Subject: robot arm for our rented cells

We rent out welding and handling cells to small metal shops and keep them running at our own cost. For these we need a floor-standing six-axis industrial robot arm, about 400 a year. We want a mid-priced machine, and we look at repairs as hard as at the purchase.

It must carry 10 kg, with the load's centre up to 100 mm ahead of the tool flange and 80 mm off its axis. It must reach 1,630 mm from its upright axis to the wrist centre. The three main axes should make 180°/s, the next two 330°/s and the tool's own turn 500°/s. It should swing 150° to each side and return to a point within 0.1 mm. The wrist has to go 500 mm deep into welded frames through openings 250 mm wide and 150 mm high.

Our truck crane allows 280 kg in all. To suit our jigs, the shoulder pivot belongs 650 to 850 mm above the floor. Each cell has four threaded M16 anchors on 350 × 280 mm, with 35 mm of thread. Tools fit ISO 9409-1-50-4-M6. The control cabinet, with its servo drives and brake supply, is ours; its cable ends in a size 16B heavy-duty hood. Tools bring their own cables, so we need places to fix them that stand a 200 N pull.

The arms work two shifts indoors, among spatter and grinding dust. Worn cables and crashes cause most of our bills. Running into the end of a main axis's travel at full speed should cost us a small part, not a joint. A fitter should change the wrist on site within an hour, and reset every axis's zero without measuring equipment.

You build machines and have your own machine shop. At this number we won't pay for dies or other hard tooling, and two fitters with a hoist must be able to assemble the arm.

The designer's answer:

**What the joints must hold**

The worst static case is the arm stretched out level. I estimate 43 kg for the upper arm, 26 kg for the elbow, 10 kg for the forearm and 5 kg for the hand. With the load, J2 carries (43 × 0.3 + 26 × 0.815 + 10 × 1.215 + 5 × 1.45 + 10 × 1.69) × 9.81 = 690 N m. J3 carries about 205 N m.

At the wrist, the load's centre lies √(229² + 80²) = 243 mm from J5. That makes 24 N m, or 25 with the hand. J4 sees about 27 N m with the wrist bent square, since the wrist block sits off its axis. J6 sees 10 × 9.81 × 0.08 = 8 N m.

J1 lifts nothing but swings about 110 kg m². At 200°/s that is ½ × 110 × 3.49² = 670 J, and I allow 740 J with the rotors. This energy sizes the end stop.

**Raising the shoulder to jig height**

Without a pedestal, J2 would stand only 347 mm above the floor. A welded pedestal 395 mm high brings it to 742 mm. Welding needs no large pattern, and the top plate is faced after welding.

The column stands forward of the J1 axis, so the screws and cables under J1 stay open from behind. An open channel would be simplest, but it twists easily. A 10 mm back plate closes it into a box, about 19 times stiffer in plain torsion. At J1's peak of 2,000 N m it twists 2,000,000 × 358 / (80,000 × 6.8 million) = 1.3 mrad.

**Three main joints with little play**

Planetary gearheads are cheaper, but 3 arc minutes of play is 1.4 mm at full reach. J1 to J3 therefore use bought cycloidal reducers with their own main bearings.

| Axis | Motor | Ratio | Rated torque |
|---|---|---|---|
| J1 | 3 kW | 122 | 800 N m |
| J2 | 3 kW | 121 | 9.5 × 121 × 0.8 = 920 N m |
| J3 | 1.2 kW | 121 | 4 × 121 × 0.8 = 387 N m |

At 200°/s these motors turn at 4,070 rpm or less, of 4,500 allowed.

On J2 and J3 the motor sits in line with a solid reducer. J1 needs a hollow centre for the cables, so its motor stands 112 mm aside and drives through a 44 to 68 tooth pair. The pair's play of 0.2 mm at the pitch circle becomes 0.2 / 68 / 79 × 1,634 = 0.06 mm at the wrist.

**Motors out at the wrist**

Putting all three wrist motors behind the elbow would balance the forearm, but it needs nested shafts and bevel gears, which add play and setting work at every repair. Carrying the J5 and J6 motors outboard costs at most 2.1 × 9.81 × 0.73 = 15 N m at J3.

A J5 motor in line with its hollow reducer would make the wrist about 44 + 91.5 + 118 = 254 mm wide, too much for the opening, and would block the cables' way through the reducer. It lies across the wrist block instead and drives by a toothed belt, which gives 197 × 120 mm. J6's motor sits inside the swing housing. Only J4's motor stays behind the elbow.

Strain wave units suit these smaller joints. J4 gives 47 N m rated, J5 34 N m and J6 (0.32 − 0.04) × 50 × 0.8 = 11 N m. J4 and J5 have hollow units for the cables.

**Iron to the elbow, aluminium beyond**

Base, turret and upper arm are ductile iron. An aluminium arm of the same section would be lighter but bend about 2.3 times as much, and J2 has torque to spare. The arm's waist is about 90 × 81 mm with 8 mm walls. Taken as a box, it sees about 2,695,000 / 60,000 = 45 MPa at J2's full peak.

From the elbow outward mass costs more, so elbow housing, forearm tube, wrist fork and swing housing are A356 in T6 temper. All are sand cast: patterns and cores are affordable at 400 a year, and dies are ruled out. Base and upper arm carry draft; the other five of these castings still need it in the model. Machined faces get 3 mm of stock, but the raw castings of forearm tube and swing housing aren't drawn yet. J4 housing and forearm collar are turned from 6061. The wrist's side cover and the brackets are laser cut, while belt cover and rear cap are cast.

**A small piece that bends**

Rubber alone can't absorb a runaway. Each main axis has a buffer for slow overruns, carried on a soft S355 pin or finger that bends in a hard blow. Taking 465 MPa for the steel as it flows, J1's solid 25 mm pin has a plastic moment of 25³ / 6 × 465 = 1.2 kN m, so 740 J bends it 0.61 rad, or 35°. A motor that still drives bends it further, by an amount I have yet to work out. J2's finger takes an estimated 600 J and J3's pin 150 J. All three come out without opening a joint.

**Cables that twist instead of rubbing**

One harness runs from the connector box up behind the column and through a fixed sleeve in J1. Hollow J2 and J3 units would need offset motors and more gears, so there the cables cross in two corrugated conduits outside. The loops are meant to keep a bend radius above 85 mm. The last four cables then pass through J4 to the wrist, and only the J6 leads go on through J5. Clips, conduit holders, a rubber plug and a tie hold the cables at the joints, and nylon liners cover the sleeve ends where cables move.

Conduits and holders are split, so they close round cables that already have plugs. Power and encoder plugs differ in size, so neither fits the other's socket. J1 to J3 share their sizes, though, as do J5 and J6, and with like plugs a fitter could cross axes and release the wrong brake, which drops the arm. Their plugs and sockets are therefore keyed differently for each axis, though J1 and J2 then don't share a spare motor. Threaded holes on turret, upper arm and wrist take clamps for the tool's own cables, and a guard plate behind the turret carries another fixing.

**Finding zero with a pin**

A 6 mm pin, which the fitter brings, passes two reamed holes on J1, J2 and J3 and lies in two notches on J5. J4 and J6 take a stepped gauge, which is stowed on the column. A battery keeps the encoders' count while power is off.

**Putting it together and taking it apart**

The base is dowelled to the pedestal. The turret comes down with the J1 reducer already in it, then the J2 drive, upper arm, elbow, forearm and wrist follow. Elbow and wrist are built on the bench. Three M12 threads in the turret take lifting eyes.

To change the wrist, the fitter removes six cover screws, parts two J5 plugs and two J6 connectors, and undoes eight M5 screws at the forearm's front flange.

**Check against the brief**

- **Payload:** met at rest on rated torque. J2 needs 690 of 920 N m, J3 205 of 387, J4 27 of 47, J5 25 of 34 and J6 8 of 11. Acceleration comes on top, so the load over a working cycle has to be worked out.
- **Reach:** met; 185 + 715 + √(720² + 142²) = 1,634 mm, against 1,630.
- **Speeds:** met by gearing at 200, 370 and 600°/s, where 180, 330 and 500 are asked. The fastest motor runs at 5,000 of 6,000 rpm.
- **Swing:** met, ±170° for ±150°.
- **Return within 0.1 mm:** to be tested. The J1 gear pair alone may use 0.06 mm, the reducers' lost motion has to be added from their data, and there are no encoders at the outputs.
- **Opening:** met, 197 × 120 mm through 250 × 150 mm; behind the wrist the tube is 88 mm across, with a 112 mm flange. The 190 mm J4 housing stays more than 600 mm behind the tool face, and 500 mm must go in.
- **Mass:** 245 of 280 kg by estimate with the old J1 reducer; to be checked with the new one.
- **Shoulder height:** met, 742 mm within 650 to 850.
- **Anchors, tool flange and plug:** met in size, with four M16 studs on 350 × 280 mm that reach 35 mm into the anchors, four M6 on a 50 mm circle, and a 16B housing. The plug's contact layout must still be matched to the cabinet's.
- **Tool cable fixings:** the guard plate meets 200 N at about 106 MPa, where S235 yields at 235; the threaded holes are to be tested.
- **End-stop blows:** not met yet, as J2's blow passes the rating of J1's bearing; the pins and the finger are to be tested.
- **Dust and spatter, two-shift life, wrist change and zero setting:** to be tested.
- **Assembly by two fitters with a hoist:** to be tested.
- **Hard tooling:** met; the castings need patterns and core boxes, but no dies.
- **Price and repair costs:** not costed; both have to be worked out before release.

Three weak spots stay open. The harness has no disconnect at the elbow, so one worn cable means drawing it through the arm. As worn cables cause so many of the bills, plugs must be added there unless the buyer, whom I have yet to ask, agrees to do without. Stretched out, the arm may ring after a stop and need a moment to settle, which is to be tested. Heat treatment of the aluminium castings and finishing of the gear flanks have to be bought in.

J1's bearing is ordered for 2,850 N m of tilt, and J2's full 2,695 N m peak plus the shoulder's offset would pass that. A runaway loads it harder: J2's finger yields at 36 kN, 129 mm from the axis, and 36 × 129 = 4,640 N m reaches the bearing. J1 needs a reducer whose bearing stands that peak in daily work and this blow, both with the offset; its rating has to be worked out, and it may add weight and cost.

The model that follows still has the old J1 reducer. I won't release it until that is changed.

design.py (build123d, millimetres) builds the pieces and their assembly, and ends with product, the parts list, where each made piece names the folder of its shop programs. Its other words: bodies: what moves as one, the first standing still; joins: how the copies of a body hold; joints: a tree, each at 0 in the pose drawn; stops: copies that meet at the end of a range; couples: gears, screws, belts and cables; cables: drawn only; order: each copy with the way it comes from, and how far; show: about six seconds of the product at work; stands: false if it is held, hung or bolted down; mounted: what a wall, door or bench holds; in_place: wound, tied or threaded where it sits; yearly: how many are made in a year; spec: the ratings, loads, sizes and flows of such a product; drives: what moves each axis; tools: tool points with their payload. Part 1 of 5:

FILE: design.py
"""Six-axis industrial robot arm on a pedestal: 10 kg payload, 1,630 mm reach."""

import functools
import math
from bisect import bisect
from itertools import accumulate, pairwise
from typing import NamedTuple

from build123d import *


X, Y, Z = Vector(1, 0, 0), Vector(0, 1, 0), Vector(0, 0, 1)
UP, DOWN = (Align.CENTER, Align.CENTER, Align.MIN), (Align.CENTER, Align.CENTER, Align.MAX)
CENTRE = [(0, 0)]


# ---------------------------------------------------------------- patterns and features

def polar(radius, angle):
    return radius * math.cos(math.radians(angle)), radius * math.sin(math.radians(angle))


def ring(diameter, count, start=0):
    return [polar(diameter / 2, start + 360 * k / count) for k in range(count)]


def corners(length, width, x=0, y=0):
    return [(x + i * length / 2, y + j * width / 2) for i, j in ((1, 1), (-1, 1), (-1, -1), (1, -1))]


def mirrored(half):
    """A closed outline from its half above the x axis."""
    return [*half, *((x, -y) for x, y in reversed(half) if y)]


def facing(way, x=0, y=0, z=0):
    """The plane through a point that looks along one of the axes."""
    return Plane((x, y, z), Y if abs(way.X) > 0.5 else X, way)


def on(frame, plane):
    return Plane(frame * plane.location)


def xyz(vector):
    return [round(v, 4) for v in vector]


PITCH = {3: 0.5, 4: 0.7, 5: 0.8, 6: 1, 8: 1.25, 10: 1.5, 12: 1.75, 16: 2}
CLEARANCE = {3: 3.4, 4: 4.5, 5: 5.5, 6: 6.6, 8: 9, 10: 11, 12: 13.5, 16: 17.5}
COUNTERBORE = {3: 6, 4: 8, 5: 9.5, 6: 11, 8: 14, 10: 17.5, 12: 20}
HEAD = {3: (5.5, 2.5), 4: (7, 3), 5: (8.5, 4), 6: (10, 5), 8: (13, 6), 10: (16, 8), 12: (18, 10), 16: (24, 14)}  # ISO 4762: head, key
STOCK = 3  # machining stock on castings
LEAD, PILOT_LEAD = 0.8, 0.3  # lead-in chamfer of seats and spigots, and of the seats of short pilots
EDGE_BREAK = 0.4  # chamfer on the cut edges that a hand meets; on plates and milled castings it stands in the programs only
FIT = 0.04  # what a spigot is smaller than its seat
WIDE_FIT = 0.12  # the same, where the spigot is milled or hardened
PIN_SLOT = (0.05, 2)  # what the slot for the dowel of a main reducer is wider than the dowel, and the length of its flanks
FACE_CORD, FACE_RECESS = 2.5, 2  # an O-ring between two faces, and the depth of its recess
OUTPUT_RECESS = 58  # its diameter under the outputs of J2, J3 and J4
SEAT_CORD, SEAT_RECESS = 1.5, (4, 1.15)  # an O-ring round a spigot; what its recess is wider than the spigot, and its depth
FACE_GROOVE = (1.5, 2)  # the same O-ring in a groove that leaves a short pilot its whole seat: the land between them, the groove's width
GASKET, GASKET_GAP = 1, 0.8  # the rubber under the connector and the wrist's covers, free and squeezed
ZERO_PIN = 6  # sets each axis's zero: a pin passes two reamed holes on J1 to J3 and lies in two notches on J5; J4 and J6 take the stepped gauge
DRAFT = 1.5


class Holes(NamedTuple):
    """Holes that start in a face, whose normal points out of the metal."""
    face: Plane
    spots: list
    d: float
    depth: float
    tapped: bool = False
    through: bool = False
    fine: float = 0  # pitch of a fine thread

    @property
    def pitch(self):
        return self.fine or PITCH[self.d]

    @property
    def core(self):
        return round(self.d - self.pitch, 1)

    def within(self, frame):
        return self._replace(face=on(frame.inverse(), self.face))

    def places(self, lift=0):
        return [self.face.location * Pos(x, y, lift) for x, y in self.spots]

    @property
    def drilled(self):
        return self.depth + (3 * self.pitch if self.tapped and not self.through else 0)

    def threads(self):
        return [{"male": False, "d": self.d, "pitch": self.pitch, "from": xyz(a.position), "to": xyz(b.position)} for a, b in zip(self.places(), self.places(-self.depth))]


class Bolts(NamedTuple):
    """Socket screws of grade 12.9, set with threadlocker, across a joint face whose normal points to their heads."""
    face: Plane
    spots: list
    d: int
    length: int
    grip: float
    sunk: float = 0  # depth of the counterbores
    wall: float = 0  # thickness of the tapped piece, where the threads go through it
    pin: tuple = ()  # the dowel that clocks the joint: place, diameter, length

    def places(self):
        return [self.face.location * Pos(x, y, self.grip) for x, y in self.spots]

    def tapped(self, frame=Location()):
        depth = self.wall or math.ceil(self.length - self.grip + 1.5 * PITCH[self.d])
        return Holes(self.face, self.spots, self.d, depth, True, bool(self.wall)).within(frame)

    def clear(self, frame=Location()):
        return Holes(self.face.offset(self.grip + self.sunk), self.spots, CLEARANCE[self.d], self.grip + self.sunk, through=True).within(frame)

    def counterbores(self, frame=Location()):
        return Holes(self.face.offset(self.grip + self.sunk), self.spots, COUNTERBORE[self.d], self.sunk).within(frame)

    def pin_place(self):
        return self.face.location * Pos(*self.pin[0], -self.pin[2] / 2)

    def pin_seat(self, frame=Location()):
        """The dowel's hole in the tapped piece."""
        spot, d, length = self.pin
        return Holes(self.face, [spot], d, length / 2 + 2).within(frame)

    def pin_hole(self, frame=Location()):
        """Its hole in the other piece."""
        spot, d, length = self.pin
        face = Plane(self.face.location * Pos(*spot) * Rot(180, 0, 0))
        return Holes(face, CENTRE, d, length / 2 + 2, through=length / 2 + 2 >= self.grip + self.sunk).within(frame)

    def pin_slot(self, frame=Location()):
        """In place of that hole, a slot that points to the axis, so that the pilot alone centres and the dowel only clocks: its floor and its depth."""
        (spot, d, _), (play, flank), depth = self.pin, PIN_SLOT, self.pin_hole().depth
        ends = [Vector(spot) + Vector(spot).normalized() * way * flank / 2 for way in (1, -1)]
        return slot(on(frame.inverse(), self.face).offset(depth), ends, d + play), depth


class Bore(NamedTuple):
    """A stepped bore from its mouth inward: (diameter, depth, whether it is a seat with a lead-in)."""
    face: Plane
    steps: list
    lead: float = LEAD

    def profile(self):
        points, top = [(0, 0)], 0
        for d, depth, seat in self.steps:
            points += [(d / 2 + self.lead, -top), (d / 2, -top - self.lead)] if seat else [(d / 2, -top)]
            points.append((d / 2, -depth))
            top = depth
        return [*points, (0, -top)]

    def cored(self, count=None):
        """The room that the core leaves, with stock on every wall and floor."""
        points, top = [(0, STOCK)], STOCK
        for d, depth, _ in self.steps[:count]:
            points += [(d / 2 - STOCK, top), (d / 2 - STOCK, STOCK - depth)]
            top = STOCK - depth
        return [*points, (0, top)]


def ring_recess(spigot):
    """The step of a bore that takes the O-ring round a spigot."""
    return spigot + SEAT_RECESS[0], SEAT_RECESS[1], False


def drill(*patterns):
    for holes in patterns:
        with Locations(*holes.places()):
            Cylinder(holes.d / 2, holes.depth, align=DOWN, mode=Mode.SUBTRACT)
            if holes.drilled > holes.depth:
                Cylinder(holes.core / 2, holes.drilled, align=DOWN, mode=Mode.SUBTRACT)


def dowel_slot(bolts, frame=Location()):
    floor, depth = bolts.pin_slot(frame)
    extrude(floor, depth, dir=bolts.pin_hole(frame).face.z_dir, mode=Mode.SUBTRACT)


def turned(profile, plane=Plane.XY, mode=Mode.ADD):
    """Revolves (radius, height) points about the plane's normal."""
    with BuildSketch(Plane(plane.origin, plane.x_dir, -plane.y_dir)) as section:
        Polygon(*profile, align=None)
    revolve(section.sketch, Axis(plane.origin, plane.z_dir), mode=mode)


def bore(*bores):
    for b in bores:
        turned(b.profile(), b.face, Mode.SUBTRACT)


def face_groove(face, spigot):
    (land, width), depth = FACE_GROOVE, SEAT_RECESS[1]
    turned(corners(width, depth, spigot / 2 + land + width / 2, -depth / 2), face, Mode.SUBTRACT)


def disc(plane, diameter, height, mode=Mode.ADD):
    with Locations(plane.location):
        Cylinder(diameter / 2, abs(height), align=UP if height > 0 else DOWN, mode=mode)


def outline(plane, points):
    """A sketch of (x, y) corners; a third number rounds that corner."""
    with BuildSketch(plane) as shape:
        Polygon(*[p[:2] for p in points], align=None)
        for x, y, radius in (p for p in points if len(p) == 3):
            fillet(shape.vertices().sort_by_distance((x, y, 0))[0], radius)
    return shape.sketch


def prism(plane, points, height, mode=Mode.ADD, taper=0):
    extrude(outline(plane, points), abs(height), dir=plane.z_dir * math.copysign(1, height), taper=taper, mode=mode)


def zero_notch(plane, floor):
    """A notch for the gauge, from its round floor outward along the plane's x."""
    with BuildSketch(plane) as notch:
        with Locations((floor + 2 * ZERO_PIN, 0)):
            SlotOverall(4 * ZERO_PIN, ZERO_PIN)
    return notch.sketch


def slot(plane, ends, width):
    """A sketch with round ends about two (x, y) points."""
    with BuildSketch(plane) as shape:
        SlotCenterPoint(sum(map(Vector, ends), Vector()) / 2, ends[0], width)
    return shape.sketch


def blend(casting, radius, where=lambda p: True):
    """Fillets the inside corners that the last feature has made."""
    fillet([edge for edge in casting.edges(Select.NEW) if where(edge @ 0.5)], radius)


def level(axis, value):
    return lambda p: abs(p.dot(axis) - value) < 0.1


def rounded(points, radius):
    return [(x, y, radius) for x, y in points]


def rod(steps, chamfers=(LEAD, LEAD)):
    """The outside of a turned piece, from (diameter, from, to) steps, with a chamfer at each end."""
    points = [p for d, a, b in steps for p in ((d / 2, a), (d / 2, b))]
    (r0, z0), (r1, z1), (c0, c1) = points[0], points[-1], chamfers
    return [*([(r0 - c0, z0), (r0, z0 + c0)] if c0 else points[:1]), *points[1:-1], *([(r1, z1 - c1), (r1 - c1, z1)] if c1 else points[-1:])]


def hole(steps, chamfers=(LEAD, LEAD)):
    """The inside of a turned piece, likewise."""
    points = [p for d, a, b in steps for p in ((d / 2, a), (d / 2, b))]
    (r0, z0), (r1, z1), (c0, c1) = points[0], points[-1], chamfers
    return [*([(r0 + c0, z0), (r0, z0 + c0)] if c0 else points[:1]), *points[1:-1], *([(r1, z1 - c1), (r1 + c1, z1)] if c1 else points[-1:])]


def tube(outside, inside=None):
    turned([*outside, *(reversed(inside) if inside else [(0, outside[-1][1]), (0, outside[0][1])])])


# ---------------------------------------------------------------- axes

SHOULDER_X, SHOULDER_Z = 185, 777
UPPER_ARM, ELBOW_OFFSET, FOREARM, FLANGE_X = 715, 142, 720, 129
LEAN, RISE = 19.6, 1.6
PAYLOAD = 10
TRAVEL = {1: (-170, 170), 2: (-90, 145), 3: (-80, 185)}  # the controller's limits: J2 forward from upright, J3 up from square
OVERRUN = {1: 0.5, 2: 1, 3: 1}  # from there until the buffer touches
STOPS = {axis: (low - OVERRUN[axis], high + OVERRUN[axis]) for axis, (low, high) in TRAVEL.items()}

ARM = Plane((SHOULDER_X, 0, SHOULDER_Z), Z.rotate(Axis.Y, -LEAN), -Y).location  # x along the upper arm, z toward the near side
ELBOW = Pos((ARM * Pos(UPPER_ARM, 0, 0)).position) * Rot(0, -RISE, 0)  # on J3, x along the forearm
ROLL = ELBOW * facing(X, z=ELBOW_OFFSET).location  # z along J4
WRIST = ELBOW * Pos(FOREARM, 0, ELBOW_OFFSET)  # on the wrist centre
BEND = WRIST * facing(Y).location  # z along J5
TWIST = WRIST * facing(X).location  # z along J6


# ---------------------------------------------------------------- bought drives

class Plug(NamedTuple):
    """A cable's plug: round with a screw ring, or flat with a latch; z = 0 is the mouth of its socket."""
    name: str
    width: int
    length: int
    nose: int
    grams: int
    thread: int = 0
    height: int = 0


# Power and encoder plugs differ in size, so that neither goes into the other's socket
MAIN_PLUGS = (Plug("keyed circular power plug M23, IP67, 8 poles, 630 V 30 A", 28, 62, 10, 130, 23), Plug("keyed circular signal plug M17, IP67, 12 poles, 60 V 3 A", 21, 48, 8, 55, 17))
J4_PLUGS = (Plug("circular power plug M12, M-coded, IP67, 6 poles, 630 V 8 A", 17, 46, 8, 30, 12), Plug("circular signal plug M8, A-coded, IP67, 8 poles, 30 V 1.5 A", 11, 34, 6, 10, 8))
WRIST_PLUGS = (Plug("keyed latching plug, 3 mm pitch, 2 x 3 poles, 600 V 8.5 A", 10, 14, 6, 2, height=9), Plug("keyed latching plug, 2 mm pitch, 2 x 3 poles, 125 V 2 A", 8, 10, 6, 1, height=7))


class Servo(NamedTuple):
    """AC servo motor; z = 0 is its flange face, and the shaft points up."""
    name: str
    square: int
    length: int
    flange: int
    spigot: tuple  # diameter, height
    circle: int
    screw: int
    shaft: tuple  # diameter, length, height of its shoulder
    key: tuple  # width, height above the shaft
    end_screw: int
    box: tuple  # connector box: out from the side, across, along the axis
    way: Vector  # where its plugs point
    grams: int
    torque: tuple  # rated, peak
    plugs: tuple  # power, encoder
    box_ahead: bool = False  # the connector box stands at the flange, not on the brake
    corner: float = 0.24  # the share of its width that the encoder's cap is cut back, so that the flange screws pass

    @property
    def spots(self):
        return ring(self.circle, 4, 45)

    @property
    def brake(self):
        return round(BRAKE_FROM * self.length)

    @property
    def encoder(self):
        return round(ENCODER_FROM * self.length)

    @property
    def flange_holes(self):
        return Holes(Plane.XY, self.spots, CLEARANCE[self.screw], self.flange, through=True)

    @property
    def end_hole(self):
        return Holes(Plane.XY.offset(self.shaft[1]), CENTRE if self.end_screw else [], self.end_screw, 2.5 * self.end_screw, True, True)

    @property
    def box_middle(self):
        return Vector(self.square / 2 + self.box[0] / 2, 0, -(self.flange if self.box_ahead else self.brake) - self.box[2] / 2)

    @property
    def sockets(self):
        """The mouths of the power socket and the encoder socket."""
        _, across, along = self.box
        reach, apart = (along, across) if self.way.Z else (across, along)
        return [Plane(self.box_middle + self.way * reach / 2, X, self.way).location * Pos(0, side * SOCKET_PLACE * apart) for side in (1, -1)]

    @property
    def socket_holes(self):
        return [Holes(Plane(mouth), CENTRE, plug.thread, plug.nose + 1, True, True, 1) for mouth, plug in zip(self.sockets, self.plugs) if plug.thread]


BRAKE_FROM, ENCODER_FROM, SOCKET_PLACE = 0.64, 0.9, 0.26  # shares of a motor's length, and of its connector box's
# A motor whose shaft stands in a grease room has its maker's oil seal in the flange, which keeps the grease from its brake
MAIN_MOTOR = Servo("AC servo motor 130, 400 V 3 kW, 9.5 N m, up to 4500 rpm, with oil seal, 24 V brake and absolute encoder",
                   130, 235, 14, (110, 5), 145, 8, (22, 45, 6), (6, 2.5), 8, (62, 58, 61), -Y, 11500, (9.5, 28.5), MAIN_PLUGS)
J3_MOTOR = Servo("AC servo motor 110, 400 V 1.2 kW, 4 N m, up to 4500 rpm, with oil seal, 24 V brake and absolute encoder",
                 110, 205, 12, (95, 5), 130, 8, (19, 45, 6), (6, 2.5), 6, (34, 40, 58), -Y, 6800, (4, 12), MAIN_PLUGS)
J4_MOTOR = Servo("AC servo motor 60, 230 V 400 W, 1.27 N m, up to 6000 rpm, with oil seal, 24 V brake and absolute encoder",
                 60, 195, 7, (50, 3), 70, 5, (14, 30, 5), (5, 2), 5, (22, 38, 28), Z, 1900, (1.27, 3.8), J4_PLUGS)
J5_MOTOR = Servo("AC servo motor 60, short, 230 V 400 W, 1.27 N m, up to 6000 rpm, with 24 V brake and absolute encoder",
                 60, 118, 7, (50, 3), 70, 5, (14, 25, 5), (5, 2), 5, (14, 26, 14), Z, 1500, (1.27, 3.8), WRIST_PLUGS, box_ahead=True)
J6_MOTOR = Servo("AC servo motor 40, 230 V 100 W, 0.32 N m, up to 6000 rpm, with oil seal, 24 V brake and absolute encoder",
                 40, 96, 6, (30, 2.5), 46, 4, (8, 25, 3), (3, 1.2), 3, (11, 26, 18), Z, 600, (0.32, 1.1), WRIST_PLUGS, corner=0.27)


class Cycloid(NamedTuple):
    """Cycloidal reducer; z = 0 is the seat of its flange, and the output looks up."""
    name: str
    ratio: int
    flange: tuple  # diameter, thickness
    spots: list
    screw: int
    sunk: float
    spigot: tuple  # diameter, depth
    neck: tuple  # diameter, height
    output: tuple  # diameter, height
    output_spots: list
    output_screw: int
    centre: int  # bore of the carrier
    grams: tuple  # case, carrier, a disc, a bearing, input
    torque: tuple  # rated, peak
    drag: float = 0  # its efficiency includes it

    @property
    def output_holes(self):
        return Holes(Plane.XY.offset(self.output[1]), self.output_spots, self.output_screw, 2.2 * self.output_screw, True, True)

    @property
    def seal(self):
        return self.neck[1] - MAIN_SEAL

    @property
    def bearings(self):
        return 2 - self.spigot[1], self.seal - MAIN_BEARING[1]

    @property
    def disc_thickness(self):
        return (self.bearings[1] - self.bearings[0] - MAIN_BEARING[1] - 3) / 2

    @property
    def cranks(self):
        """Crankshafts and posts that join the carrier's two flanges: their circle and their diameter."""
        return (self.output[0] + self.centre) / 2, (self.output[0] - self.centre) / 5

    def bearing_places(self):
        return [Pos(0, 0, z) for z in self.bearings]

    def disc_places(self):
        return [Pos(0, 0, self.bearings[0] + MAIN_BEARING[1] + 1 + k * (self.disc_thickness + 1)) * Rot(0, 0, 180 * k) for k in (0, 1)]


def arcs(radius, angles):
    return [polar(radius, side + a) for side in (0, 180) for a in angles]


J2_ARC, J3_ARC = (60, (-33, -11, 11, 33)), (39, (-32, 0, 32))  # radius and angles of the screws in the upper arm's hubs
J1_UNIT = Cycloid("cycloidal reducer, hollow, 79 to 1, 800 N m, bore 48, main bearing for 2,850 N m of tilt", 79,
                  (220, 18), ring(202, 12, 15), 8, 0, (184, 12), (184, 50), (150, 60), ring(116, 8, -11.25), 12, 62, (3900, 4400, 1950, 210, 860), (800, 2000))
J2_UNIT = Cycloid("cycloidal reducer, 121 to 1, 1,078 N m", 121,
                  (286, 18), ring(254, 12), 10, 10, (206, 28), (220, 28), (174, 50), arcs(*J2_ARC), 12, 28, (6500, 9300, 2400, 250, 510), (1078, 2695))
J3_UNIT = Cycloid("cycloidal reducer, 121 to 1, 412 N m", 121,
                  (176, 16), ring(156, 12), 8, 8, (136, 24), (136, 28), (104, 46), arcs(*J3_ARC), 10, 28, (2350, 2850, 800, 150, 340), (412, 1029))
MAIN_BEARING, MAIN_SEAL, ECCENTRIC = (8, 10), 7, 1.3  # inside the reducers: a bearing's section, the seal's width
J1_INPUT = (80, 24, 48)  # hollow input: diameter and depth of its end, bore
J1_INPUT_SPOTS = ring(62, 6)


class Wave(NamedTuple):
    """Strain wave unit; z = 0 is the seat of its flange, and the output looks up."""
    name: str
    ratio: int
    flange: tuple  # diameter, thickness
    spots: list
    screw: int
    body: tuple  # diameter, depth
    output: tuple  # diameter, height
    output_spots: list
    output_screw: int
    shaft: tuple  # diameter, bore
    input: tuple  # diameter, depth
    input_spots: list
    input_screw: int
    grams: int
    torque: tuple  # rated, peak
    drag: float  # what its input takes without load
    tapped: bool = False  # its flange
    hollow: bool = True  # or open at the back, with its wave generator on the motor's shaft

    @property
    def flange_holes(self):
        return Holes(Plane.XY.offset(self.flange[1]), self.spots, self.screw if self.tapped else CLEARANCE[self.screw], self.flange[1], self.tapped, True)

    @property
    def output_holes(self):
        return Holes(Plane.XY.offset(self.output[1]), self.output_spots, self.output_screw, 2 * self.output_screw, True, True)

    @property
    def input_holes(self):
        return Holes(facing(-Z, z=-self.input[1]), self.input_spots, self.input_screw, 5, True, True)


J4_UNIT = Wave("strain wave reducer, hollow size 32 with output pilot, 50 to 1, 76 N m", 50,
               (147, 11), ring(132, 12, 15), 5, (115, 32.5), (97, 25), ring(72, 12), 5, (44, 36), (54, 39.5), ring(45, 6), 4, 4360, (76, 216), 0.85)
J5_UNIT = Wave("strain wave reducer, hollow size 20 with output pilot and tapped flange, 80 to 1, 34 N m", 80,
               (95, 8), ring(84, 12, 15), 3, (74, 25.5), (62, 19), ring(46, 8, 22.5), 4, (26, 21), (34, 31.5), ring(27.5, 6), 3, 1340, (34, 74), 0.33, True)
J6_UNIT = Wave("strain wave reducer, cup unit size 17 with output pilot and keyed wave generator, 50 to 1, 16 N m", 50,
               (84, 7), ring(74, 12, 15), 3, (64, 28.5), (54, 20), ring(40, 8, 22.5), 3, (18, 8), (18, 44), [], 3, 1000, (16, 34), 0.04, hollow=False)
OUTPUT_PILOT, WAVE_CAM = 4, (7, 17)  # the cam of a wave generator, from the back of its unit


class Gear(NamedTuple):
    module: float
    teeth: int
    low: float
    high: float

    @property
    def tip(self):
        return self.module * (self.teeth + 2)

    @property
    def backlash(self):
        return 0.05 * self.module


# ---------------------------------------------------------------- end stops of J1, J2 and J3

# A buffer on a pin or finger meets a lug or a sector, and takes a slow overrun. A runaway, stretched out with the payload at full speed, bends the pin or finger,
# which is the weakest link and is renewed without taking a joint apart
#   J1: 740 J; the solid pin yields at 27 kN and bends 35 degrees; it drops out past the base's side, with J1 at 90 degrees
#   J2: 600 J; the finger's neck yields at 36 kN and bends 16 degrees; it slides out sideways
#   J3: 150 J; the soft pin bends 14 degrees; it draws out past the elbow's drum
J1_PIN, J3_PIN = (25, 46), (20, 24)  # diameter, depth in its seat
J1_RELIEF = (50, 16)  # the room in which the J1 pin bends, so that its lever is long and the lug's load low: diameter, depth
J1_BUFFER, J3_BUFFER = (J1_PIN[0] - 0.5, 33, 54), (J3_PIN[0] - 0.5, 44, 24)  # bore, diameter, length
STOP_COLLAR = (2, 2)  # keeps a buffer on its pin: height and thickness
J2_BUFFER, BUFFER_STUD = (20, 10), (6, 10)  # diameter and height; its stud
FINGER_HEAD, FINGER_NECK, FINGER_ROOT, FINGER_THICK = 22, 30, 46, 20  # three widths, and the plate
SECTOR_THICK = 25


def stop_seat(face, pin):
    return Bore(face, [(*pin, True)])


def stop_pin_profile(pin, buffer):
    (d, sunk), (height, thick), length = pin, STOP_COLLAR, buffer[2]
    return rod([(d - FIT, -sunk, length), (d + 2 * height, length, length + thick)], (LEAD, 0.5))


def sector(inside, outside, start, end):
    """A part of a ring, between two radii and two angles."""
    with BuildSketch() as shape:
        with BuildLine():
            rims = [CenterArc((0, 0), radius, start, end - start) for radius in (inside, outside)]
            for end_point in (0, 1):
                Line(*(rim @ end_point for rim in rims))
        make_face()
    return shape.sketch


# ---------------------------------------------------------------- conduit holders

# Over J2 and J3 the cables run in corrugated conduit NW 23. A split holder with a trumpet clamps each end, and its insert grips the cables
CONDUIT, BUNDLE = 28.5, 23  # outside, and inside
HOLDER, HOLDER_AXIS, HOLDER_SEAT, TRUMPET = (60, 22, 48), 28, 15, (38, 18, 2.5)  # the conduit leaves along y; the trumpet's mouth, length and wall
HOLDER_BOLTS = Bolts(Plane.XY, [(-21, 0), (21, 0)], 6, 45, 38, HOLDER[2] - 38)


def holder_bolts(place, wall):
    return HOLDER_BOLTS._replace(face=Plane(place), wall=wall)


# ---------------------------------------------------------------- pedestal

PLATE, FOOT_Z = 15, 35  # the foot lies on the shop's floor, and the studs reach this far into its threaded anchors
FOOT_TOP = FOOT_Z + PLATE
FOOT, ANCHORS = (405, 340), (350, 280)
COLUMN_BACK, COLUMN_FRONT, COLUMN_WIDTH, COLUMN_TOP = 50, 125, 200, 408
BACK_X, BACK_THICK = 70, 10  # the plate that closes the column into a box, clear of the J1 output screws
SIDE_TIP, SIDE_DEPTH, SIDE_SWEEP = -130, (29, 46), 55  # arms of the side plates: where they end, depth at tip and root, radius at the root
TOP, TOP_THICK, TOP_HOLE = (350, 280), 22, 152  # faced flat after welding
BASE_Z = COLUMN_TOP + TOP_THICK
ANCHOR_HOLES = Holes(facing(Z, z=FOOT_TOP), corners(*ANCHORS), CLEARANCE[16], PLATE, through=True)
ANCHOR_STUD = (16, 70)
COLUMN_CLIP = Plane((BACK_X, 0, 150), Y, -X).location  # low down, so that J1 twists a long run of the harness
GAUGE_THICK, GAUGE_STEM, GAUGE_BACK = ZERO_PIN - 0.05, 8, 38  # the stepped zero gauge: thickness, width of its stem, whole height
GAUGE_STOWED = Plane((BACK_X, -42, 250), Y, -X).location  # on the column, between uses
GAUGE_BOLT = Bolts(Plane(GAUGE_STOWED), [(0, 29)], 5, 16, GAUGE_THICK, wall=BACK_THICK)

BOX_SHEET, LID_SHEET, SHEET_BEND = 4, 2, 1  # thicknesses; the inside radius of a bend, in thicknesses
BOX_REAR, BOX_FRONT, BOX_WIDTH, BOX_HEIGHT, BOX_SLANT = -138, -8, 124, 91, 16
BOX_FACE = Plane((BOX_REAR, 0, FOOT_TOP), Y, (-X).rotate(Axis.Y, BOX_SLANT))
BOX_FACE = BOX_FACE.shift_origin(BOX_FACE.origin - BOX_FACE.y_dir * 50)  # the middle of the connector
BOX_PORT = (50, FOOT_TOP + 40)  # diameter and height of the harness's way out
TRAY_WIDTH = BOX_WIDTH - 2 * BOX_SHEET  # between the two cheeks that are welded on
LID_FOAM, LID_FOAM_WIDTH = (5, 3.4), 8  # the lid's gasket: thickness free and squeezed
BOX_RIM = FOOT_TOP + BOX_HEIGHT - LID_FOAM[1]
RIM_REAR = BOX_REAR + (BOX_RIM - FOOT_TOP) * math.tan(math.radians(BOX_SLANT))
LID_FLANGE, LID_LIP, LID_GAP = 17, 5, 0.6
CONNECTOR, CONNECTOR_CUTOUT = (94, 43, 29), (86, 35)  # heavy-duty connector, size 16B
CONNECTOR_FLANGE, HOOD_LENGTH, INSERT_DEPTH = (113, CONNECTOR[1], 4), 104, 16
BOARD_AT, BOARD, BOARD_HOLES, STANDOFF = (-68, 38), (70, 34, 1.6), (62, 26), 10
BATTERY_AT, BATTERY, BATTERY_LUG = (-62, -40), (58, 32, 17), 3
BOX_BOLTS = Bolts(facing(Z, z=FOOT_TOP), mirrored([(-21, 50), (-95, 14)]), 5, 12, BOX_SHEET, wall=PLATE)
LID_PITCHES = (90, 60)  # the two sides differ, so that the lid screws down one way round only
LID_BOLTS = Bolts(facing(Z, z=FOOT_TOP), [(-70 + end * pitch / 2, side * (BOX_WIDTH / 2 + 12)) for side, pitch in zip((-1, 1), LID_PITCHES) for end in (1, -1)], 5, 12, LID_SHEET, wall=PLATE)
CONNECTOR_BOLTS = Bolts(BOX_FACE, corners(103, 32), 4, 12, GASKET_GAP + CONNECTOR_FLANGE[2], wall=BOX_SHEET)
CONNECTOR_AT = BOX_FACE.offset(GASKET_GAP).location
BATTERY_BOLTS = Bolts(facing(Z, *BATTERY_AT, FOOT_TOP), [(-34, 0), (34, 0)], 3, 12, BOX_SHEET + BATTERY_LUG)
BATTERY_PLACE = Pos(*BATTERY_AT, FOOT_TOP + BOX_SHEET)
LUG, LUG_BARREL = (8, 1.6, 14), (4.2, 2.6, 7)  # cable lug: palm's width and thickness, from the screw to its end; barrel's diameter, bore and length
BOX_LUG = Pos(-38, -16, FOOT_TOP + BOX_SHEET) * Rot(0, 0, 180)  # earths box and pedestal
BOX_EARTH_BOLT = Bolts(Plane(BOX_LUG).offset(-BOX_SHEET), CENTRE, 4, 12, BOX_SHEET + LUG[1], wall=PLATE)
BOARD_BOLTS = Bolts(facing(Z, *BOARD_AT, FOOT_TOP + STANDOFF), corners(*BOARD_HOLES), 3, 6, BOARD[2])


def make_foot_plate():
    with BuildPart() as plate:
        prism(Plane.XY.offset(FOOT_Z), rounded(corners(*FOOT), 12), PLATE)
        drill(ANCHOR_HOLES, BOX_BOLTS.tapped(), LID_BOLTS.tapped(), BATTERY_BOLTS.tapped(), BOX_EARTH_BOLT.tapped())
    return plate.part


def make_side_plate():
    height, (tip, root) = COLUMN_TOP - FOOT_TOP, SIDE_DEPTH
    with BuildPart() as plate:
        prism(Plane.XY, [(SIDE_TIP, 0), (COLUMN_FRONT, 0), (COLUMN_FRONT, height), (SIDE_TIP, height), (SIDE_TIP, height - tip, 10),
                         (COLUMN_BACK, height - root, SIDE_SWEEP), (COLUMN_BACK, root, SIDE_SWEEP), (SIDE_TIP, tip, 10)], PLATE)
    return plate.part


FRONT_PLATE = Plane((COLUMN_FRONT - PLATE, 0, (FOOT_TOP + COLUMN_TOP) / 2), Y, X).location


def make_front_plate():
    with BuildPart() as plate:
        Box(COLUMN_WIDTH - 2 * PLATE, COLUMN_TOP - FOOT_TOP, PLATE, align=UP)
    return plate.part


BACK_PLATE = Plane((BACK_X, 0, (FOOT_TOP + COLUMN_TOP) / 2), Y, X).location


def make_back_plate():
    """Welded in all round. Its threads vent the closed column"""
    with BuildPart() as plate:
        Box(COLUMN_WIDTH - 2 * PLATE, COLUMN_TOP - FOOT_TOP, BACK_THICK, align=UP)
        drill(COLUMN_CLIP_BOLT.tapped(BACK_PLATE), GAUGE_BOLT.tapped(BACK_PLATE))
    return plate.part


TOP_PLATE = Pos(0, 0, COLUMN_TOP)


def make_top_plate():
    with BuildPart() as plate:
        prism(Plane.XY, rounded(corners(*TOP), 12), TOP_THICK)
        Hole(TOP_HOLE / 2)
        drill(BASE_BOLTS.tapped(TOP_PLATE), TOP_DOWEL_HOLES)
    return plate.part


def bent(plane, path, width, sheet):
    """Sheet that is bent along a path of its mid-line."""
    with BuildSketch(plane) as section:
        with BuildLine():
            FilletPolyline(*path, radius=(SHEET_BEND + 0.5) * sheet)
        trace(line_width=sheet)
    extrude(section.sketch, width / 2, both=True)


def box_path():
    slant, mid = math.radians(BOX_SLANT), FOOT_TOP + BOX_SHEET / 2
    rear = BOX_REAR + BOX_SHEET / 2 / math.tan(math.radians(45 - BOX_SLANT / 2))
    top = BOX_RIM - BOX_SHEET / 2 * math.sin(slant)  # the slanted wall ends with its outer edge on the rim
    return [(rear + (top - mid) * math.tan(slant), top), (rear, mid), (BOX_FRONT - BOX_SHEET / 2, mid), (BOX_FRONT - BOX_SHEET / 2, BOX_RIM)]


def make_connector_box():
    with BuildPart() as box:
        bent(Plane.XZ, box_path(), TRAY_WIDTH, BOX_SHEET)
        prism(BOX_FACE, rounded(corners(*CONNECTOR_CUTOUT), 3), -BOX_SHEET, Mode.SUBTRACT)
        disc(facing(X, BOX_FRONT, 0, BOX_PORT[1]), BOX_PORT[0], -BOX_SHEET, Mode.SUBTRACT)
        drill(BOX_BOLTS.clear(), CONNECTOR_BOLTS.tapped(), BATTERY_BOLTS.clear(), BOX_EARTH_BOLT.clear(), STANDOFF_HOLES)
    return box.part


def make_box_cheek():
    """Closes one side of the box under the lid"""
    corner = (SHEET_BEND + 1) * BOX_SHEET
    with BuildPart() as cheek:
        prism(Plane.XY, [(BOX_REAR, FOOT_TOP, corner), (BOX_FRONT, FOOT_TOP, corner), (BOX_FRONT, BOX_RIM), (RIM_REAR, BOX_RIM)], BOX_SHEET)
    return cheek.part


STANDOFF_HOLES = Holes(facing(Z, *BOARD_AT, FOOT_TOP + BOX_SHEET), BOARD_BOLTS.spots, 4.2, BOX_SHEET, through=True)


def lid_path():
    side, low, top = (BOX_WIDTH + LID_SHEET) / 2 + LID_GAP, FOOT_TOP + LID_SHEET / 2, FOOT_TOP + BOX_HEIGHT + LID_SHEET / 2
    return [(-side - LID_FLANGE, low), (-side, low), (-side, top), (side, top), (side, low), (side + LID_FLANGE, low)]


LID_STRAIGHT = 4  # the sides' slanted edges keep this far from the bends


def make_box_lid():
    """Overhangs the box all round and presses its gasket on the rim; its screws bear on bare metal, and earth it to the foot."""
    front, back, top = BOX_FRONT + LID_LIP, RIM_REAR - LID_LIP, FOOT_TOP + BOX_HEIGHT + LID_SHEET
    with BuildPart() as lid:
        bent(facing(X, (BOX_REAR + front) / 2), lid_path(), front - BOX_REAR, LID_SHEET)
        prism(facing(-Y, y=BOX_WIDTH), [(BOX_REAR, FOOT_TOP + LID_STRAIGHT), (back, top - LID_STRAIGHT), (back, top), (BOX_REAR, top)], 2 * BOX_WIDTH, Mode.SUBTRACT)
        drill(LID_BOLTS.clear())
    return lid.part


def make_lid_gasket():
    """Closed-cell foam, stuck into the lid"""
    with BuildPart() as gasket:
        with BuildSketch():
            with Locations(((RIM_REAR + BOX_FRONT) / 2, 0)):
                length = BOX_FRONT - RIM_REAR - BOX_SHEET
                RectangleRounded(length + LID_FOAM_WIDTH, BOX_WIDTH, 2)
                RectangleRounded(length - LID_FOAM_WIDTH, BOX_WIDTH - 2 * LID_FOAM_WIDTH, 2, mode=Mode.SUBTRACT)
        extrude(amount=LID_FOAM[0])
    return gasket.part


def make_battery_board():
    """Feeds the six encoders from the battery while the power is off. The battery is changed with the drives cut and only the encoder rail on"""
    with BuildPart() as board:
        prism(Plane.XY, rounded(corners(*BOARD[:2]), 2), BOARD[2])
        with Locations(*corners(*BOARD_HOLES)):
            Hole(1.6)
    return board.part


# ---------------------------------------------------------------- base and J1

BASE_FLANGE, BASE_HUB, BASE_BOSS = 22, (234, 479), (146, 10)  # thickness; diameter and top of the hub; diameter and depth of the boss below
BASE_RELIEF = (244, 19, 5)  # slots between the corner feet: length, width, height
STOP_RADIUS, STOP_LUG, STOP_PLINTH, LUG_ROOT = 160, (46, 20, 146), (64, 64, 142), (23, 36, 125)  # the J1 stop: length, width and middle of its lug, plinth and root
PLINTH_TOP, STOP_TOP, LUG_TOP = 466, 480, 503  # the pin passes over the plinth, and meets the lug near its tip
J1_ZERO_SPOT = (125, 0)  # at J1 = 0 the gauge drops through the turret's floor into the lug's root
BASE_ZERO_HOLE = Holes(facing(Z, z=LUG_TOP), [J1_ZERO_SPOT], ZERO_PIN, 12)
TURRET_Z = 509
J1_SEAT = facing(-Z, z=TURRET_Z).location
CARRIER_Z = TURRET_Z - J1_UNIT.output[1]
BOSS_Z = BASE_Z - BASE_BOSS[1]
SLEEVE_D, SLEEVE_BORE, SLEEVE_PILOT, SLEEVE_FLANGE, SLEEVE_TOP = 45, 40, 52, (76, 6), 582
SLEEVE_NOSE = (41.5, 5)  # the lead-in for the seal's lip, to DIN 3760: diameter at the end, length
J1_RECESS, DRAIN_RECESS = 80, 20  # for the O-rings under the J1 output
BASE_BORE = Bore(facing(Z, z=BASE_HUB[1]), [(J1_UNIT.neck[0] + 6, BASE_HUB[1] - CARRIER_Z - 6, False), (J1_UNIT.output[0], BASE_HUB[1] - CARRIER_Z, True),
                                            (J1_RECESS, BASE_HUB[1] - CARRIER_Z + FACE_RECESS, False)])
SLEEVE_SEAT = Bore(facing(-Z, z=BOSS_Z), [(SLEEVE_PILOT, CARRIER_Z - BOSS_Z, True)])
BASE_BOLTS = Bolts(facing(Z, z=BASE_Z), corners(290, 220), 16, 40, BASE_FLANGE - 2, wall=TOP_THICK)
BASE_SPOTFACES = Holes(facing(Z, z=BASE_Z + BASE_FLANGE), BASE_BOLTS.spots, 30, 2)
DOWEL, DOWEL_SPOTS = (8, 30), [(-150, 60), (150, -60)]
BASE_DOWEL_HOLES = Holes(facing(-Z, z=BASE_Z), [(x, -y) for x, y in DOWEL_SPOTS], DOWEL[0], BASE_FLANGE, through=True)
TOP_DOWEL_HOLES = Holes(facing(Z, z=TOP_THICK), DOWEL_SPOTS, DOWEL[0], TOP_THICK, through=True)
J1_OUTPUT_BOLTS = Bolts(facing(-Z, z=CARRIER_Z), J1_UNIT.output_spots, 12, 35, 16, CARRIER_Z - BOSS_Z - 16, pin=(polar(58, 191.25), 8, 20))
J1_CASE_BOLTS = Bolts(Plane(J1_SEAT), J1_UNIT.spots, 8, 30, J1_UNIT.flange[1])
SLEEVE_BOLTS = Bolts(facing(-Z, z=BOSS_Z), ring(64, 4, 45), 5, 16, SLEEVE_FLANGE[1])
DRAIN_SPOT = polar(58, 101.25)
DRAIN_HOLE = Holes(facing(-Z, z=BOSS_Z), [DRAIN_SPOT], 12, CARRIER_Z - BOSS_Z, True, True)
DRAIN_SEAT = Holes(facing(Z, z=CARRIER_Z), [(DRAIN_SPOT[0], -DRAIN_SPOT[1])], DRAIN_RECESS, FACE_RECESS)
DRAIN_LENGTH = 92


@functools.cache
def cast_base():
    low, top = BASE_Z - STOCK, BASE_Z + BASE_FLANGE
    lean = math.tan(math.radians(2 * DRAFT))
    with BuildPart() as base:
        prism(facing(Z, z=low), rounded(corners(*TOP), 14), top - low, taper=DRAFT)
        turned([(0, top), (BASE_HUB[0] / 2, top), (BASE_HUB[0] / 2 - lean * (BASE_HUB[1] - top), BASE_HUB[1]), (0, BASE_HUB[1])])
        fillet(base.edges().filter_by(GeomType.CIRCLE).filter_by(lambda e: e.radius > BASE_HUB[0] / 4), 4)
        prism(facing(Z, z=top), rounded(corners(*STOP_PLINTH), 6), PLINTH_TOP - top, taper=DRAFT)
        prism(facing(Z, z=PLINTH_TOP), rounded(corners(*STOP_LUG), 4), STOP_TOP - PLINTH_TOP, taper=DRAFT)
        fillet(base.edges(Select.LAST).group_by(Axis.Z)[0], 4)
        prism(facing(Z, z=top), rounded(corners(*LUG_ROOT), 4), LUG_TOP - top, taper=DRAFT)
        turned([(0, low), (BASE_BOSS[0] / 2 + STOCK, low), (BASE_BOSS[0] / 2 + STOCK - 1, BOSS_Z - STOCK), (0, BOSS_Z - STOCK)])
        recess = J1_UNIT.neck[0] / 2
        revolve(outline(Plane.XZ, [(0, BASE_HUB[1]), (recess, BASE_HUB[1]), (recess - 1.5, CARRIER_Z + 6 + STOCK, 3), (0, CARRIER_Z + 6 + STOCK)]), Axis.Z, mode=Mode.SUBTRACT)
    return base.part


def make_base():
    length, width, height = BASE_RELIEF
    with BuildPart() as base:
        add(cast_base())
        with BuildSketch(facing(-Z, z=BASE_Z)):  # the feet are faced round the boss
            Rectangle(TOP[0] + 10, TOP[1] + 10)
            Circle(BASE_BOSS[0] / 2, mode=Mode.SUBTRACT)
        extrude(amount=BASE_BOSS[1] + STOCK, mode=Mode.SUBTRACT)
        disc(facing(-Z, z=BOSS_Z), BASE_BOSS[0] + 10, STOCK, Mode.SUBTRACT)
        for side in (1, -1):
            prism(facing(Z, 0, side * TOP[1] / 2, BASE_Z), rounded(corners(length, 2 * width), 12), height, Mode.SUBTRACT)
        bore(BASE_BORE, SLEEVE_SEAT)
        drill(BASE_BOLTS.clear(), BASE_SPOTFACES, BASE_DOWEL_HOLES, J1_OUTPUT_BOLTS.clear(), J1_OUTPUT_BOLTS.counterbores(), SLEEVE_BOLTS.tapped(), DRAIN_HOLE, DRAIN_SEAT)
        drill(BASE_ZERO_HOLE)
        dowel_slot(J1_OUTPUT_BOLTS)
    return base.part


J1_SLEEVE = Pos(0, 0, BOSS_Z)
SLEEVE_GROOVE = (SLEEVE_PILOT - 3, 8, 10.6)
J1_SLEEVE_OUT = [*rod([(SLEEVE_FLANGE[0], -SLEEVE_FLANGE[1], 0), (SLEEVE_PILOT - WIDE_FIT, 0, 20), (SLEEVE_D, 20, SLEEVE_TOP - BOSS_Z - SLEEVE_NOSE[1])], (LEAD, 0)),
                 (SLEEVE_NOSE[0] / 2, SLEEVE_TOP - BOSS_Z)]
J1_SLEEVE_IN = hole([(SLEEVE_BORE, -SLEEVE_FLANGE[1], SLEEVE_TOP - BOSS_Z)], (0.5, 0.3))


def groove(root, low, high, other):
    turned([(root / 2, low), (other / 2, low), (other / 2, high), (root / 2, high)], mode=Mode.SUBTRACT)


def make_j1_sleeve():
    """Stands still in the hollow reducer and guards the harness"""
    with BuildPart() as sleeve:
        tube(J1_SLEEVE_OUT, J1_SLEEVE_IN)
        groove(*SLEEVE_GROOVE, SLEEVE_PILOT)
        drill(SLEEVE_BOLTS.clear(J1_SLEEVE))
    return sleeve.part


def teeth(gear):
    """Cuts 20 degree involute teeth into the blank; one tooth stands on the x axis."""
    m, n = gear.module, gear.teeth
    pitch, root = m * n / 2, m * (n / 2 - 1.25)
    base = pitch * math.cos(math.radians(20))
    involute = lambda r: math.tan(a := math.acos(min(base / r, 1))) - a
    half = lambda r: math.degrees((math.pi * m / 2 - gear.backlash) / 2 / pitch + involute(pitch) - involute(r))
    flank = [root + 0.38 * m, pitch, gear.tip / 2 + 0.1]
    with BuildSketch() as gap:
        with BuildLine():
            for side in (1, -1):
                points = [polar(r, side * (180 / n - half(r))) for r in flank]
                ThreePointArc(*points)
                ThreePointArc(points[0], polar(root + 0.1 * m, side * 0.68 * (180 / n - half(flank[0]))), (root, 0))
            Line(points[2], (points[2][0], -points[2][1]))
        make_face()
    with BuildSketch(Plane.XY.offset(gear.low)) as gaps:
        with PolarLocations(0, n, 180 / n):
            add(gap.sketch)
    extrude(gaps.sketch, gear.high - gear.low, dir=Z, mode=Mode.SUBTRACT)


def keyway_top(motor):
    return motor.shaft[0] / 2 + motor.key[1] + 0.3


def keyway(motor, low, high):
    with Locations((0, 0, low)):
        Box(keyway_top(motor), motor.key[0], high - low, align=(Align.MIN, Align.CENTER, Align.MIN), mode=Mode.SUBTRACT)


# The J1 gear pair
J1_GEAR_Z = TURRET_Z + J1_INPUT[1]
J1_GEAR, J1_PINION = Gear(2, 68, 3, 19), Gear(2, 44, 42, 59)
J1_CENTRES, J1_MOTOR_ANGLE, J1_MOTOR_Z = J1_GEAR.module * (J1_GEAR.teeth + J1_PINION.teeth) / 2, 104, 595
J1_MOTOR_AT = polar(J1_CENTRES, J1_MOTOR_ANGLE)
J1_MOTOR_SEAT = Plane((*J1_MOTOR_AT, J1_MOTOR_Z), -X, -Z).location
GEAR_BEARING, GEAR_BEARING_Z, GEAR_FLOAT = (80, 100, 10), 556, 0.6  # the reducer's input locates the gear, so the outer ring has this room under its shoulder
GEAR_SEAT_D = GEAR_BEARING[0] + 0.01  # k5: only the inner ring, which turns, is tight; the outer ring slides into an H7 bore
TOOTH_LEAD = 2  # chamfer on the ends of the teeth that meet first when a pair is put together
SLEEVE_SEAL = (SLEEVE_D, 62, 8)
CENTRE_GEAR = Pos(0, 0, J1_GEAR_Z) * Rot(0, 0, J1_MOTOR_ANGLE)
J1_ROTOR = J1_MOTOR_SEAT * Rot(0, 0, -J1_MOTOR_ANGLE + 180 / J1_PINION.teeth)
CENTRE_GEAR_TOP = GEAR_BEARING_Z + GEAR_BEARING[2] - J1_GEAR_Z
CENTRE_GEAR_OUT = [*rod([(92, -4, J1_GEAR.low), (J1_GEAR.tip, J1_GEAR.low, J1_GEAR.high)], (LEAD, TOOTH_LEAD)),
                   *rod([(85, J1_GEAR.high, GEAR_BEARING_Z - J1_GEAR_Z), (GEAR_SEAT_D, GEAR_BEARING_Z - J1_GEAR_Z, CENTRE_GEAR_TOP)], (0, LEAD))]
CENTRE_GEAR_IN = hole([(J1_INPUT[0], -4, 0), (J1_INPUT[2], 0, CENTRE_GEAR_TOP)])
CENTRE_GEAR_BOLTS = Bolts(Plane(CENTRE_GEAR), J1_INPUT_SPOTS, 5, 30, 22, CENTRE_GEAR_TOP - 22)


def make_centre_gear():
    with BuildPart() as gear:
        tube(CENTRE_GEAR_OUT, CENTRE_GEAR_IN)
        teeth(J1_GEAR)
        drill(CENTRE_GEAR_BOLTS.clear(CENTRE_GEAR), CENTRE_GEAR_BOLTS.counterbores(CENTRE_GEAR))
    return gear.part


def pinion_profile(gear, motor, hub, recess):
    """A pinion stands on the shaft's shoulder, and is clamped by a washer and screw in its recess."""
    d, length, shoulder = motor.shaft
    return rod([(hub, shoulder, gear.low), (gear.tip, gear.low, gear.high)], (LEAD, TOOTH_LEAD)), hole([(d, shoulder, length + 1), (recess, length + 1, gear.high)])


def make_pinion(gear, motor, profile):
    with BuildPart() as pinion:
        tube(*profile)
        teeth(gear)
        keyway(motor, motor.shaft[2], motor.shaft[1] + 1)
    return pinion.part


MAIN_WASHER, WRIST_WASHER = (8.4, 32, 3), (5.3, 22, 2)  # shaft end washers
J1_PINION_PROFILE = pinion_profile(J1_PINION, MAIN_MOTOR, 42, MAIN_WASHER[1] + 2)
J1_END_BOLT = Bolts(Plane(J1_ROTOR).offset(MAIN_MOTOR.shaft[1]), CENTRE, 8, 20, 1 + MAIN_WASHER[2])


def make_j1_pinion():
    return make_pinion(J1_PINION, MAIN_MOTOR, J1_PINION_PROFILE)


# ---------------------------------------------------------------- turret and J2

WALL_Y, WALL, WEB = -110, 20, 18
TURRET_REAR, TURRET_FRONT, FLOOR_Y, FLOOR_Z = -177, 164, 116, 523
TURRET_SIDE = [(TURRET_REAR, TURRET_Z - STOCK), (TURRET_FRONT, TURRET_Z - STOCK), (TURRET_FRONT, 590, 30), (246, 632, 30), (280, 680), (SHOULDER_X, SHOULDER_Z), (62, 847),
               (-26, 689, 90), (-110, 628, 30), (-140, 615, 20), (TURRET_REAR, 550, 60)]
WALL_ROUNDS = (18, 8)  # on the side wall's lower and front edges, and on its back
ARCH = (36, 533, 567, 142)  # the window in the side wall: x, sill, centre of its arc, width
SILL_SLOPE = 10  # the chamfer along its sill
J1_FLANGE_Z, J1_HUB, DOME = 533, (184, 575), (84, 66, 627)  # the gear housing: diameter and top; the dome on it: diameters at foot and top, top
J2_SEAT_Y, RING_BACK_Y, J2_MOTOR_Y, MOTOR_PAD = -112, -70, -20, 136
J2_SEAT = facing(-Y, SHOULDER_X, J2_SEAT_Y, SHOULDER_Z).location
J2_MOTOR_SEAT = Plane((SHOULDER_X, J2_MOTOR_Y, SHOULDER_Z), -Z, -Y).location
RING_LUGS = [[(120, -66), (150, -46, 8), (150, 46, 8), (120, 66)], [(-45, 120), (-30, 159, 8), (55, 159, 8), (82, 105)]]  # about the J2 axis
RING_LUG_Y = (-107, -74)
GUARD_AT, GUARD_SLOPE, GUARD_PAD = (-131, -60, 634), 45, (13, 58, 70, 26)  # the pad under the guard: from, to, width, depth
GUARD = Plane(GUARD_AT, (-X).rotate(Axis.Y, -GUARD_SLOPE), (-X).rotate(Axis.Y, 90 - GUARD_SLOPE)).location
GUARD_SIZE, GUARD_THICK, GUARD_EYE = (186, 90, 40), 4, 162  # length, widths at root and tip; where the cable fixing sits
GEAR_SHOULDER = GEAR_BEARING_Z + GEAR_BEARING[2] + GEAR_FLOAT - TURRET_Z

TURRET_BORE = Bore(Plane(J1_SEAT), [(J1_UNIT.spigot[0], J1_UNIT.spigot[1] + 1, True), (J1_GEAR.tip + 8, GEAR_BEARING_Z - 1 - TURRET_Z, False),
                                    (GEAR_BEARING[1], GEAR_SHOULDER, True), (GEAR_BEARING[1] - 8, GEAR_SHOULDER + 1, False),
                                    (SLEEVE_SEAL[1], J1_HUB[1] + 1 - TURRET_Z, True)])
DOME_BORE = 52
J1_MOTOR_BORE = Bore(facing(Z, *J1_MOTOR_AT, J1_MOTOR_Z), [(MAIN_MOTOR.spigot[0], 7, True), (J1_PINION.tip + 8, J1_MOTOR_Z - J1_FLANGE_Z, False)])
J2_BORE = Bore(Plane(J2_SEAT), [(J2_UNIT.spigot[0], J2_UNIT.spigot[1] + 2, True)])
J2_MOTOR_BORE = Bore(facing(Y, SHOULDER_X, J2_MOTOR_Y, SHOULDER_Z), [(MAIN_MOTOR.spigot[0], J2_MOTOR_Y - J2_SEAT_Y - J2_BORE.steps[0][1], True)])
J2_PASSAGE = MAIN_MOTOR.spigot[0] - 2 * STOCK
J2_END_BOLT = Bolts(Plane(J2_MOTOR_SEAT).offset(MAIN_MOTOR.shaft[1]), CENTRE, 8, 80, 64)
J1_MOTOR_BOLTS = Bolts(J1_MOTOR_BORE.face, MAIN_MOTOR.spots, 8, 30, MAIN_MOTOR.flange)
J2_MOTOR_BOLTS = Bolts(J2_MOTOR_BORE.face, MAIN_MOTOR.spots, 8, 30, MAIN_MOTOR.flange)
J2_SECTOR_SPOTS = J2_UNIT.spots[6:10]  # these screws of the reducer's flange carry the stop sector too
J2_CASE_BOLTS = Bolts(Plane(J2_SEAT), [spot for spot in J2_UNIT.spots if spot not in J2_SECTOR_SPOTS], 10, 25, J2_UNIT.flange[1] - J2_UNIT.sunk, J2_UNIT.sunk)
J2_SECTOR_BOLTS = Bolts(Plane(J2_SEAT), J2_SECTOR_SPOTS, 10, 50, J2_UNIT.flange[1] + SECTOR_THICK - J2_UNIT.sunk, J2_UNIT.sunk)
J2_STOP_R, J2_STOP_LEAD = 129, 17.5  # the buffers on the upper arm's finger: their radius about J2, and their angle ahead of the arm
J2_SECTOR_SPAN = 360 - (STOPS[2][1] - STOPS[2][0])  # between the finger's two end places
J2_SECTOR = J2_SEAT * Pos(0, 0, J2_UNIT.flange[1]) * Rot(0, 0, 180 - sum(STOPS[2]) / 2 - J2_STOP_LEAD)  # y through its middle
GUARD_BOLTS = Bolts(Plane(GUARD), [(24, -18), (47, 18)], 8, 16, GUARD_THICK)
GUARD_EYE_BOLT = Bolts(Plane(GUARD), [(GUARD_EYE, 0)], 8, 12, GUARD_THICK)
J1_STOP_RELIEF = Bore(facing(-Z, -STOP_RADIUS, 0, TURRET_Z), [(*J1_RELIEF, False)])
J1_STOP_SEAT = stop_seat(J1_STOP_RELIEF.face.offset(-J1_RELIEF[1]), J1_PIN)
J1_STOP_BOLT = Bolts(facing(Z, -STOP_RADIUS, 0, TURRET_Z + J1_RELIEF[1] + J1_PIN[1]), CENTRE, 8, 20, 6)  # from above, so that the pin is solid where it bends
J1_STOP_BOSS = [(31, TURRET_Z - STOCK), (31, 538), (22, 556), (20, J1_STOP_BOLT.clear().face.origin.Z + STOCK)]  # radius, height
J1_STOP_RIB = (36, 560)  # from the boss to the gear housing: width and top
J2_ZERO_R = 151  # with the upper arm upright, the gauge passes through it into the ring's top lug
TURRET_ZERO_HOLES = [Holes(facing(-Z, z=TURRET_Z), [J1_ZERO_SPOT], ZERO_PIN, FLOOR_Z - TURRET_Z, through=True),
                     Holes(facing(-Y, SHOULDER_X, RING_LUG_Y[0], SHOULDER_Z), [(0, J2_ZERO_R)], ZERO_PIN, 18)]
WALL_FACE = facing(-Y, y=WALL_Y)
WALL_PAD_SPOTS = [(SHOULDER_X + x, SHOULDER_Z + z) for x, z in (polar(175, 215), polar(175, 255))]
WALL_PAD_HOLES = Holes(WALL_FACE.offset(2), WALL_PAD_SPOTS, 12, WALL + 2, True, True)  # for a tool's bracket
# Three upright M12 swivel eyes lift the robot: on the ring's top lug, on a post behind the side wall and on the floor's far side. It is slung folded, J2 50 degrees back
# and J3 65 down, on legs of 1.7 to 2.1 m, which pass the forearm; the centre of mass then lies 38 inside them, and with the pedestal level with the eyes
EYE_SEATS = [(SHOULDER_X + 30, -90, SHOULDER_Z + 157), (-92, -70, 616), (90, 94, 533)]
EYE_BOSS, EYE_FACE, EYE_WEB, EYE_RUN_OUT = 30, 36, 14, 10  # diameters of a boss and of its spot face; the web from the post to the wall; the radius at the ends of the lug's flat
EYE_HOLES = [Holes(facing(Z, *seat), CENTRE, 12, 24, True, through=seat[2] - TURRET_Z <= 24) for seat in EYE_SEATS]
CLAMP_PAD = 52
CLAMP_HOLES = Holes(facing(-Y, -110, WALL_Y - 2, 590), ring(34, 4), 6, 12, True)  # for a tool cable's clamp
DOME_HOLE = Holes(facing(-Y, 0, -DOME[0] / 2, 600), CENTRE, 6, (DOME[0] - DOME_BORE) / 2 + 1, True, True)  # likewise
J1_GREASE_HOLES = Holes(facing(Z, z=J1_HUB[1]), [polar(64, 262), polar(64, 325)], 8, J1_HUB[1] - GEAR_BEARING_Z + 1, True, True, 1)
J2_GREASE_HOLE = Holes(facing(Z, SHOULDER_X - 20, -45, SHOULDER_Z + MOTOR_PAD / 2), CENTRE, 8, 21, True, True, 1)
FLOOR_DRAINS = Holes(facing(Z, z=FLOOR_Z), [(-128, 44), (-120, -42), (120, 40)], 8, FLOOR_Z - TURRET_Z, through=True)
WEB_X, WEB_FOOT, WEB_HEAD = TURRET_FRONT - 3, (FLOOR_Y - 24, FLOOR_Z + 20), (J2_MOTOR_Y - 4, 675)  # the front web's face, and the ends of its sloping edge
WEB_SLOPE = Vector(0, *WEB_FOOT) - Vector(0, *WEB_HEAD)
TURRET_CLIP = Plane((WEB_X - WEB / 2, *WEB_HEAD), WEB_SLOPE, X.cross(WEB_SLOPE)).location * Pos(25, 0)  # on that edge
TURRET_BRACKET, TURRET_BRACKET_THICK = facing(X, SHOULDER_X + MOTOR_PAD / 2, 0, SHOULDER_Z).location, 8  # on the front of the J2 motor's boss
TURRET_BRACKET_BOLTS = Bolts(Plane(TURRET_BRACKET), [(-50, -44), (-50, 44)], 6, 20, TURRET_BRACKET_THICK)
TURRET_HOLDER = TURRET_BRACKET * Pos(-32, 5, TURRET_BRACKET_THICK) * Rot(0, 0, -45)
TURRET_HOLDER_BOLTS = holder_bolts(TURRET_HOLDER, TURRET_BRACKET_THICK)
CLIP_POST, POST_TOP = (12, 42, 34, 11), 654  # beside the dome's mouth: thickness, width and middle
DOME_SPACER = (6.4, 14, 10)  # brings the clip over the axis
DOME_CLIP = Plane((CLIP_POST[2] - CLIP_POST[0] / 2 - DOME_SPACER[2], 0, POST_TOP - 11), Y, -X).location  # ends the twist of J1
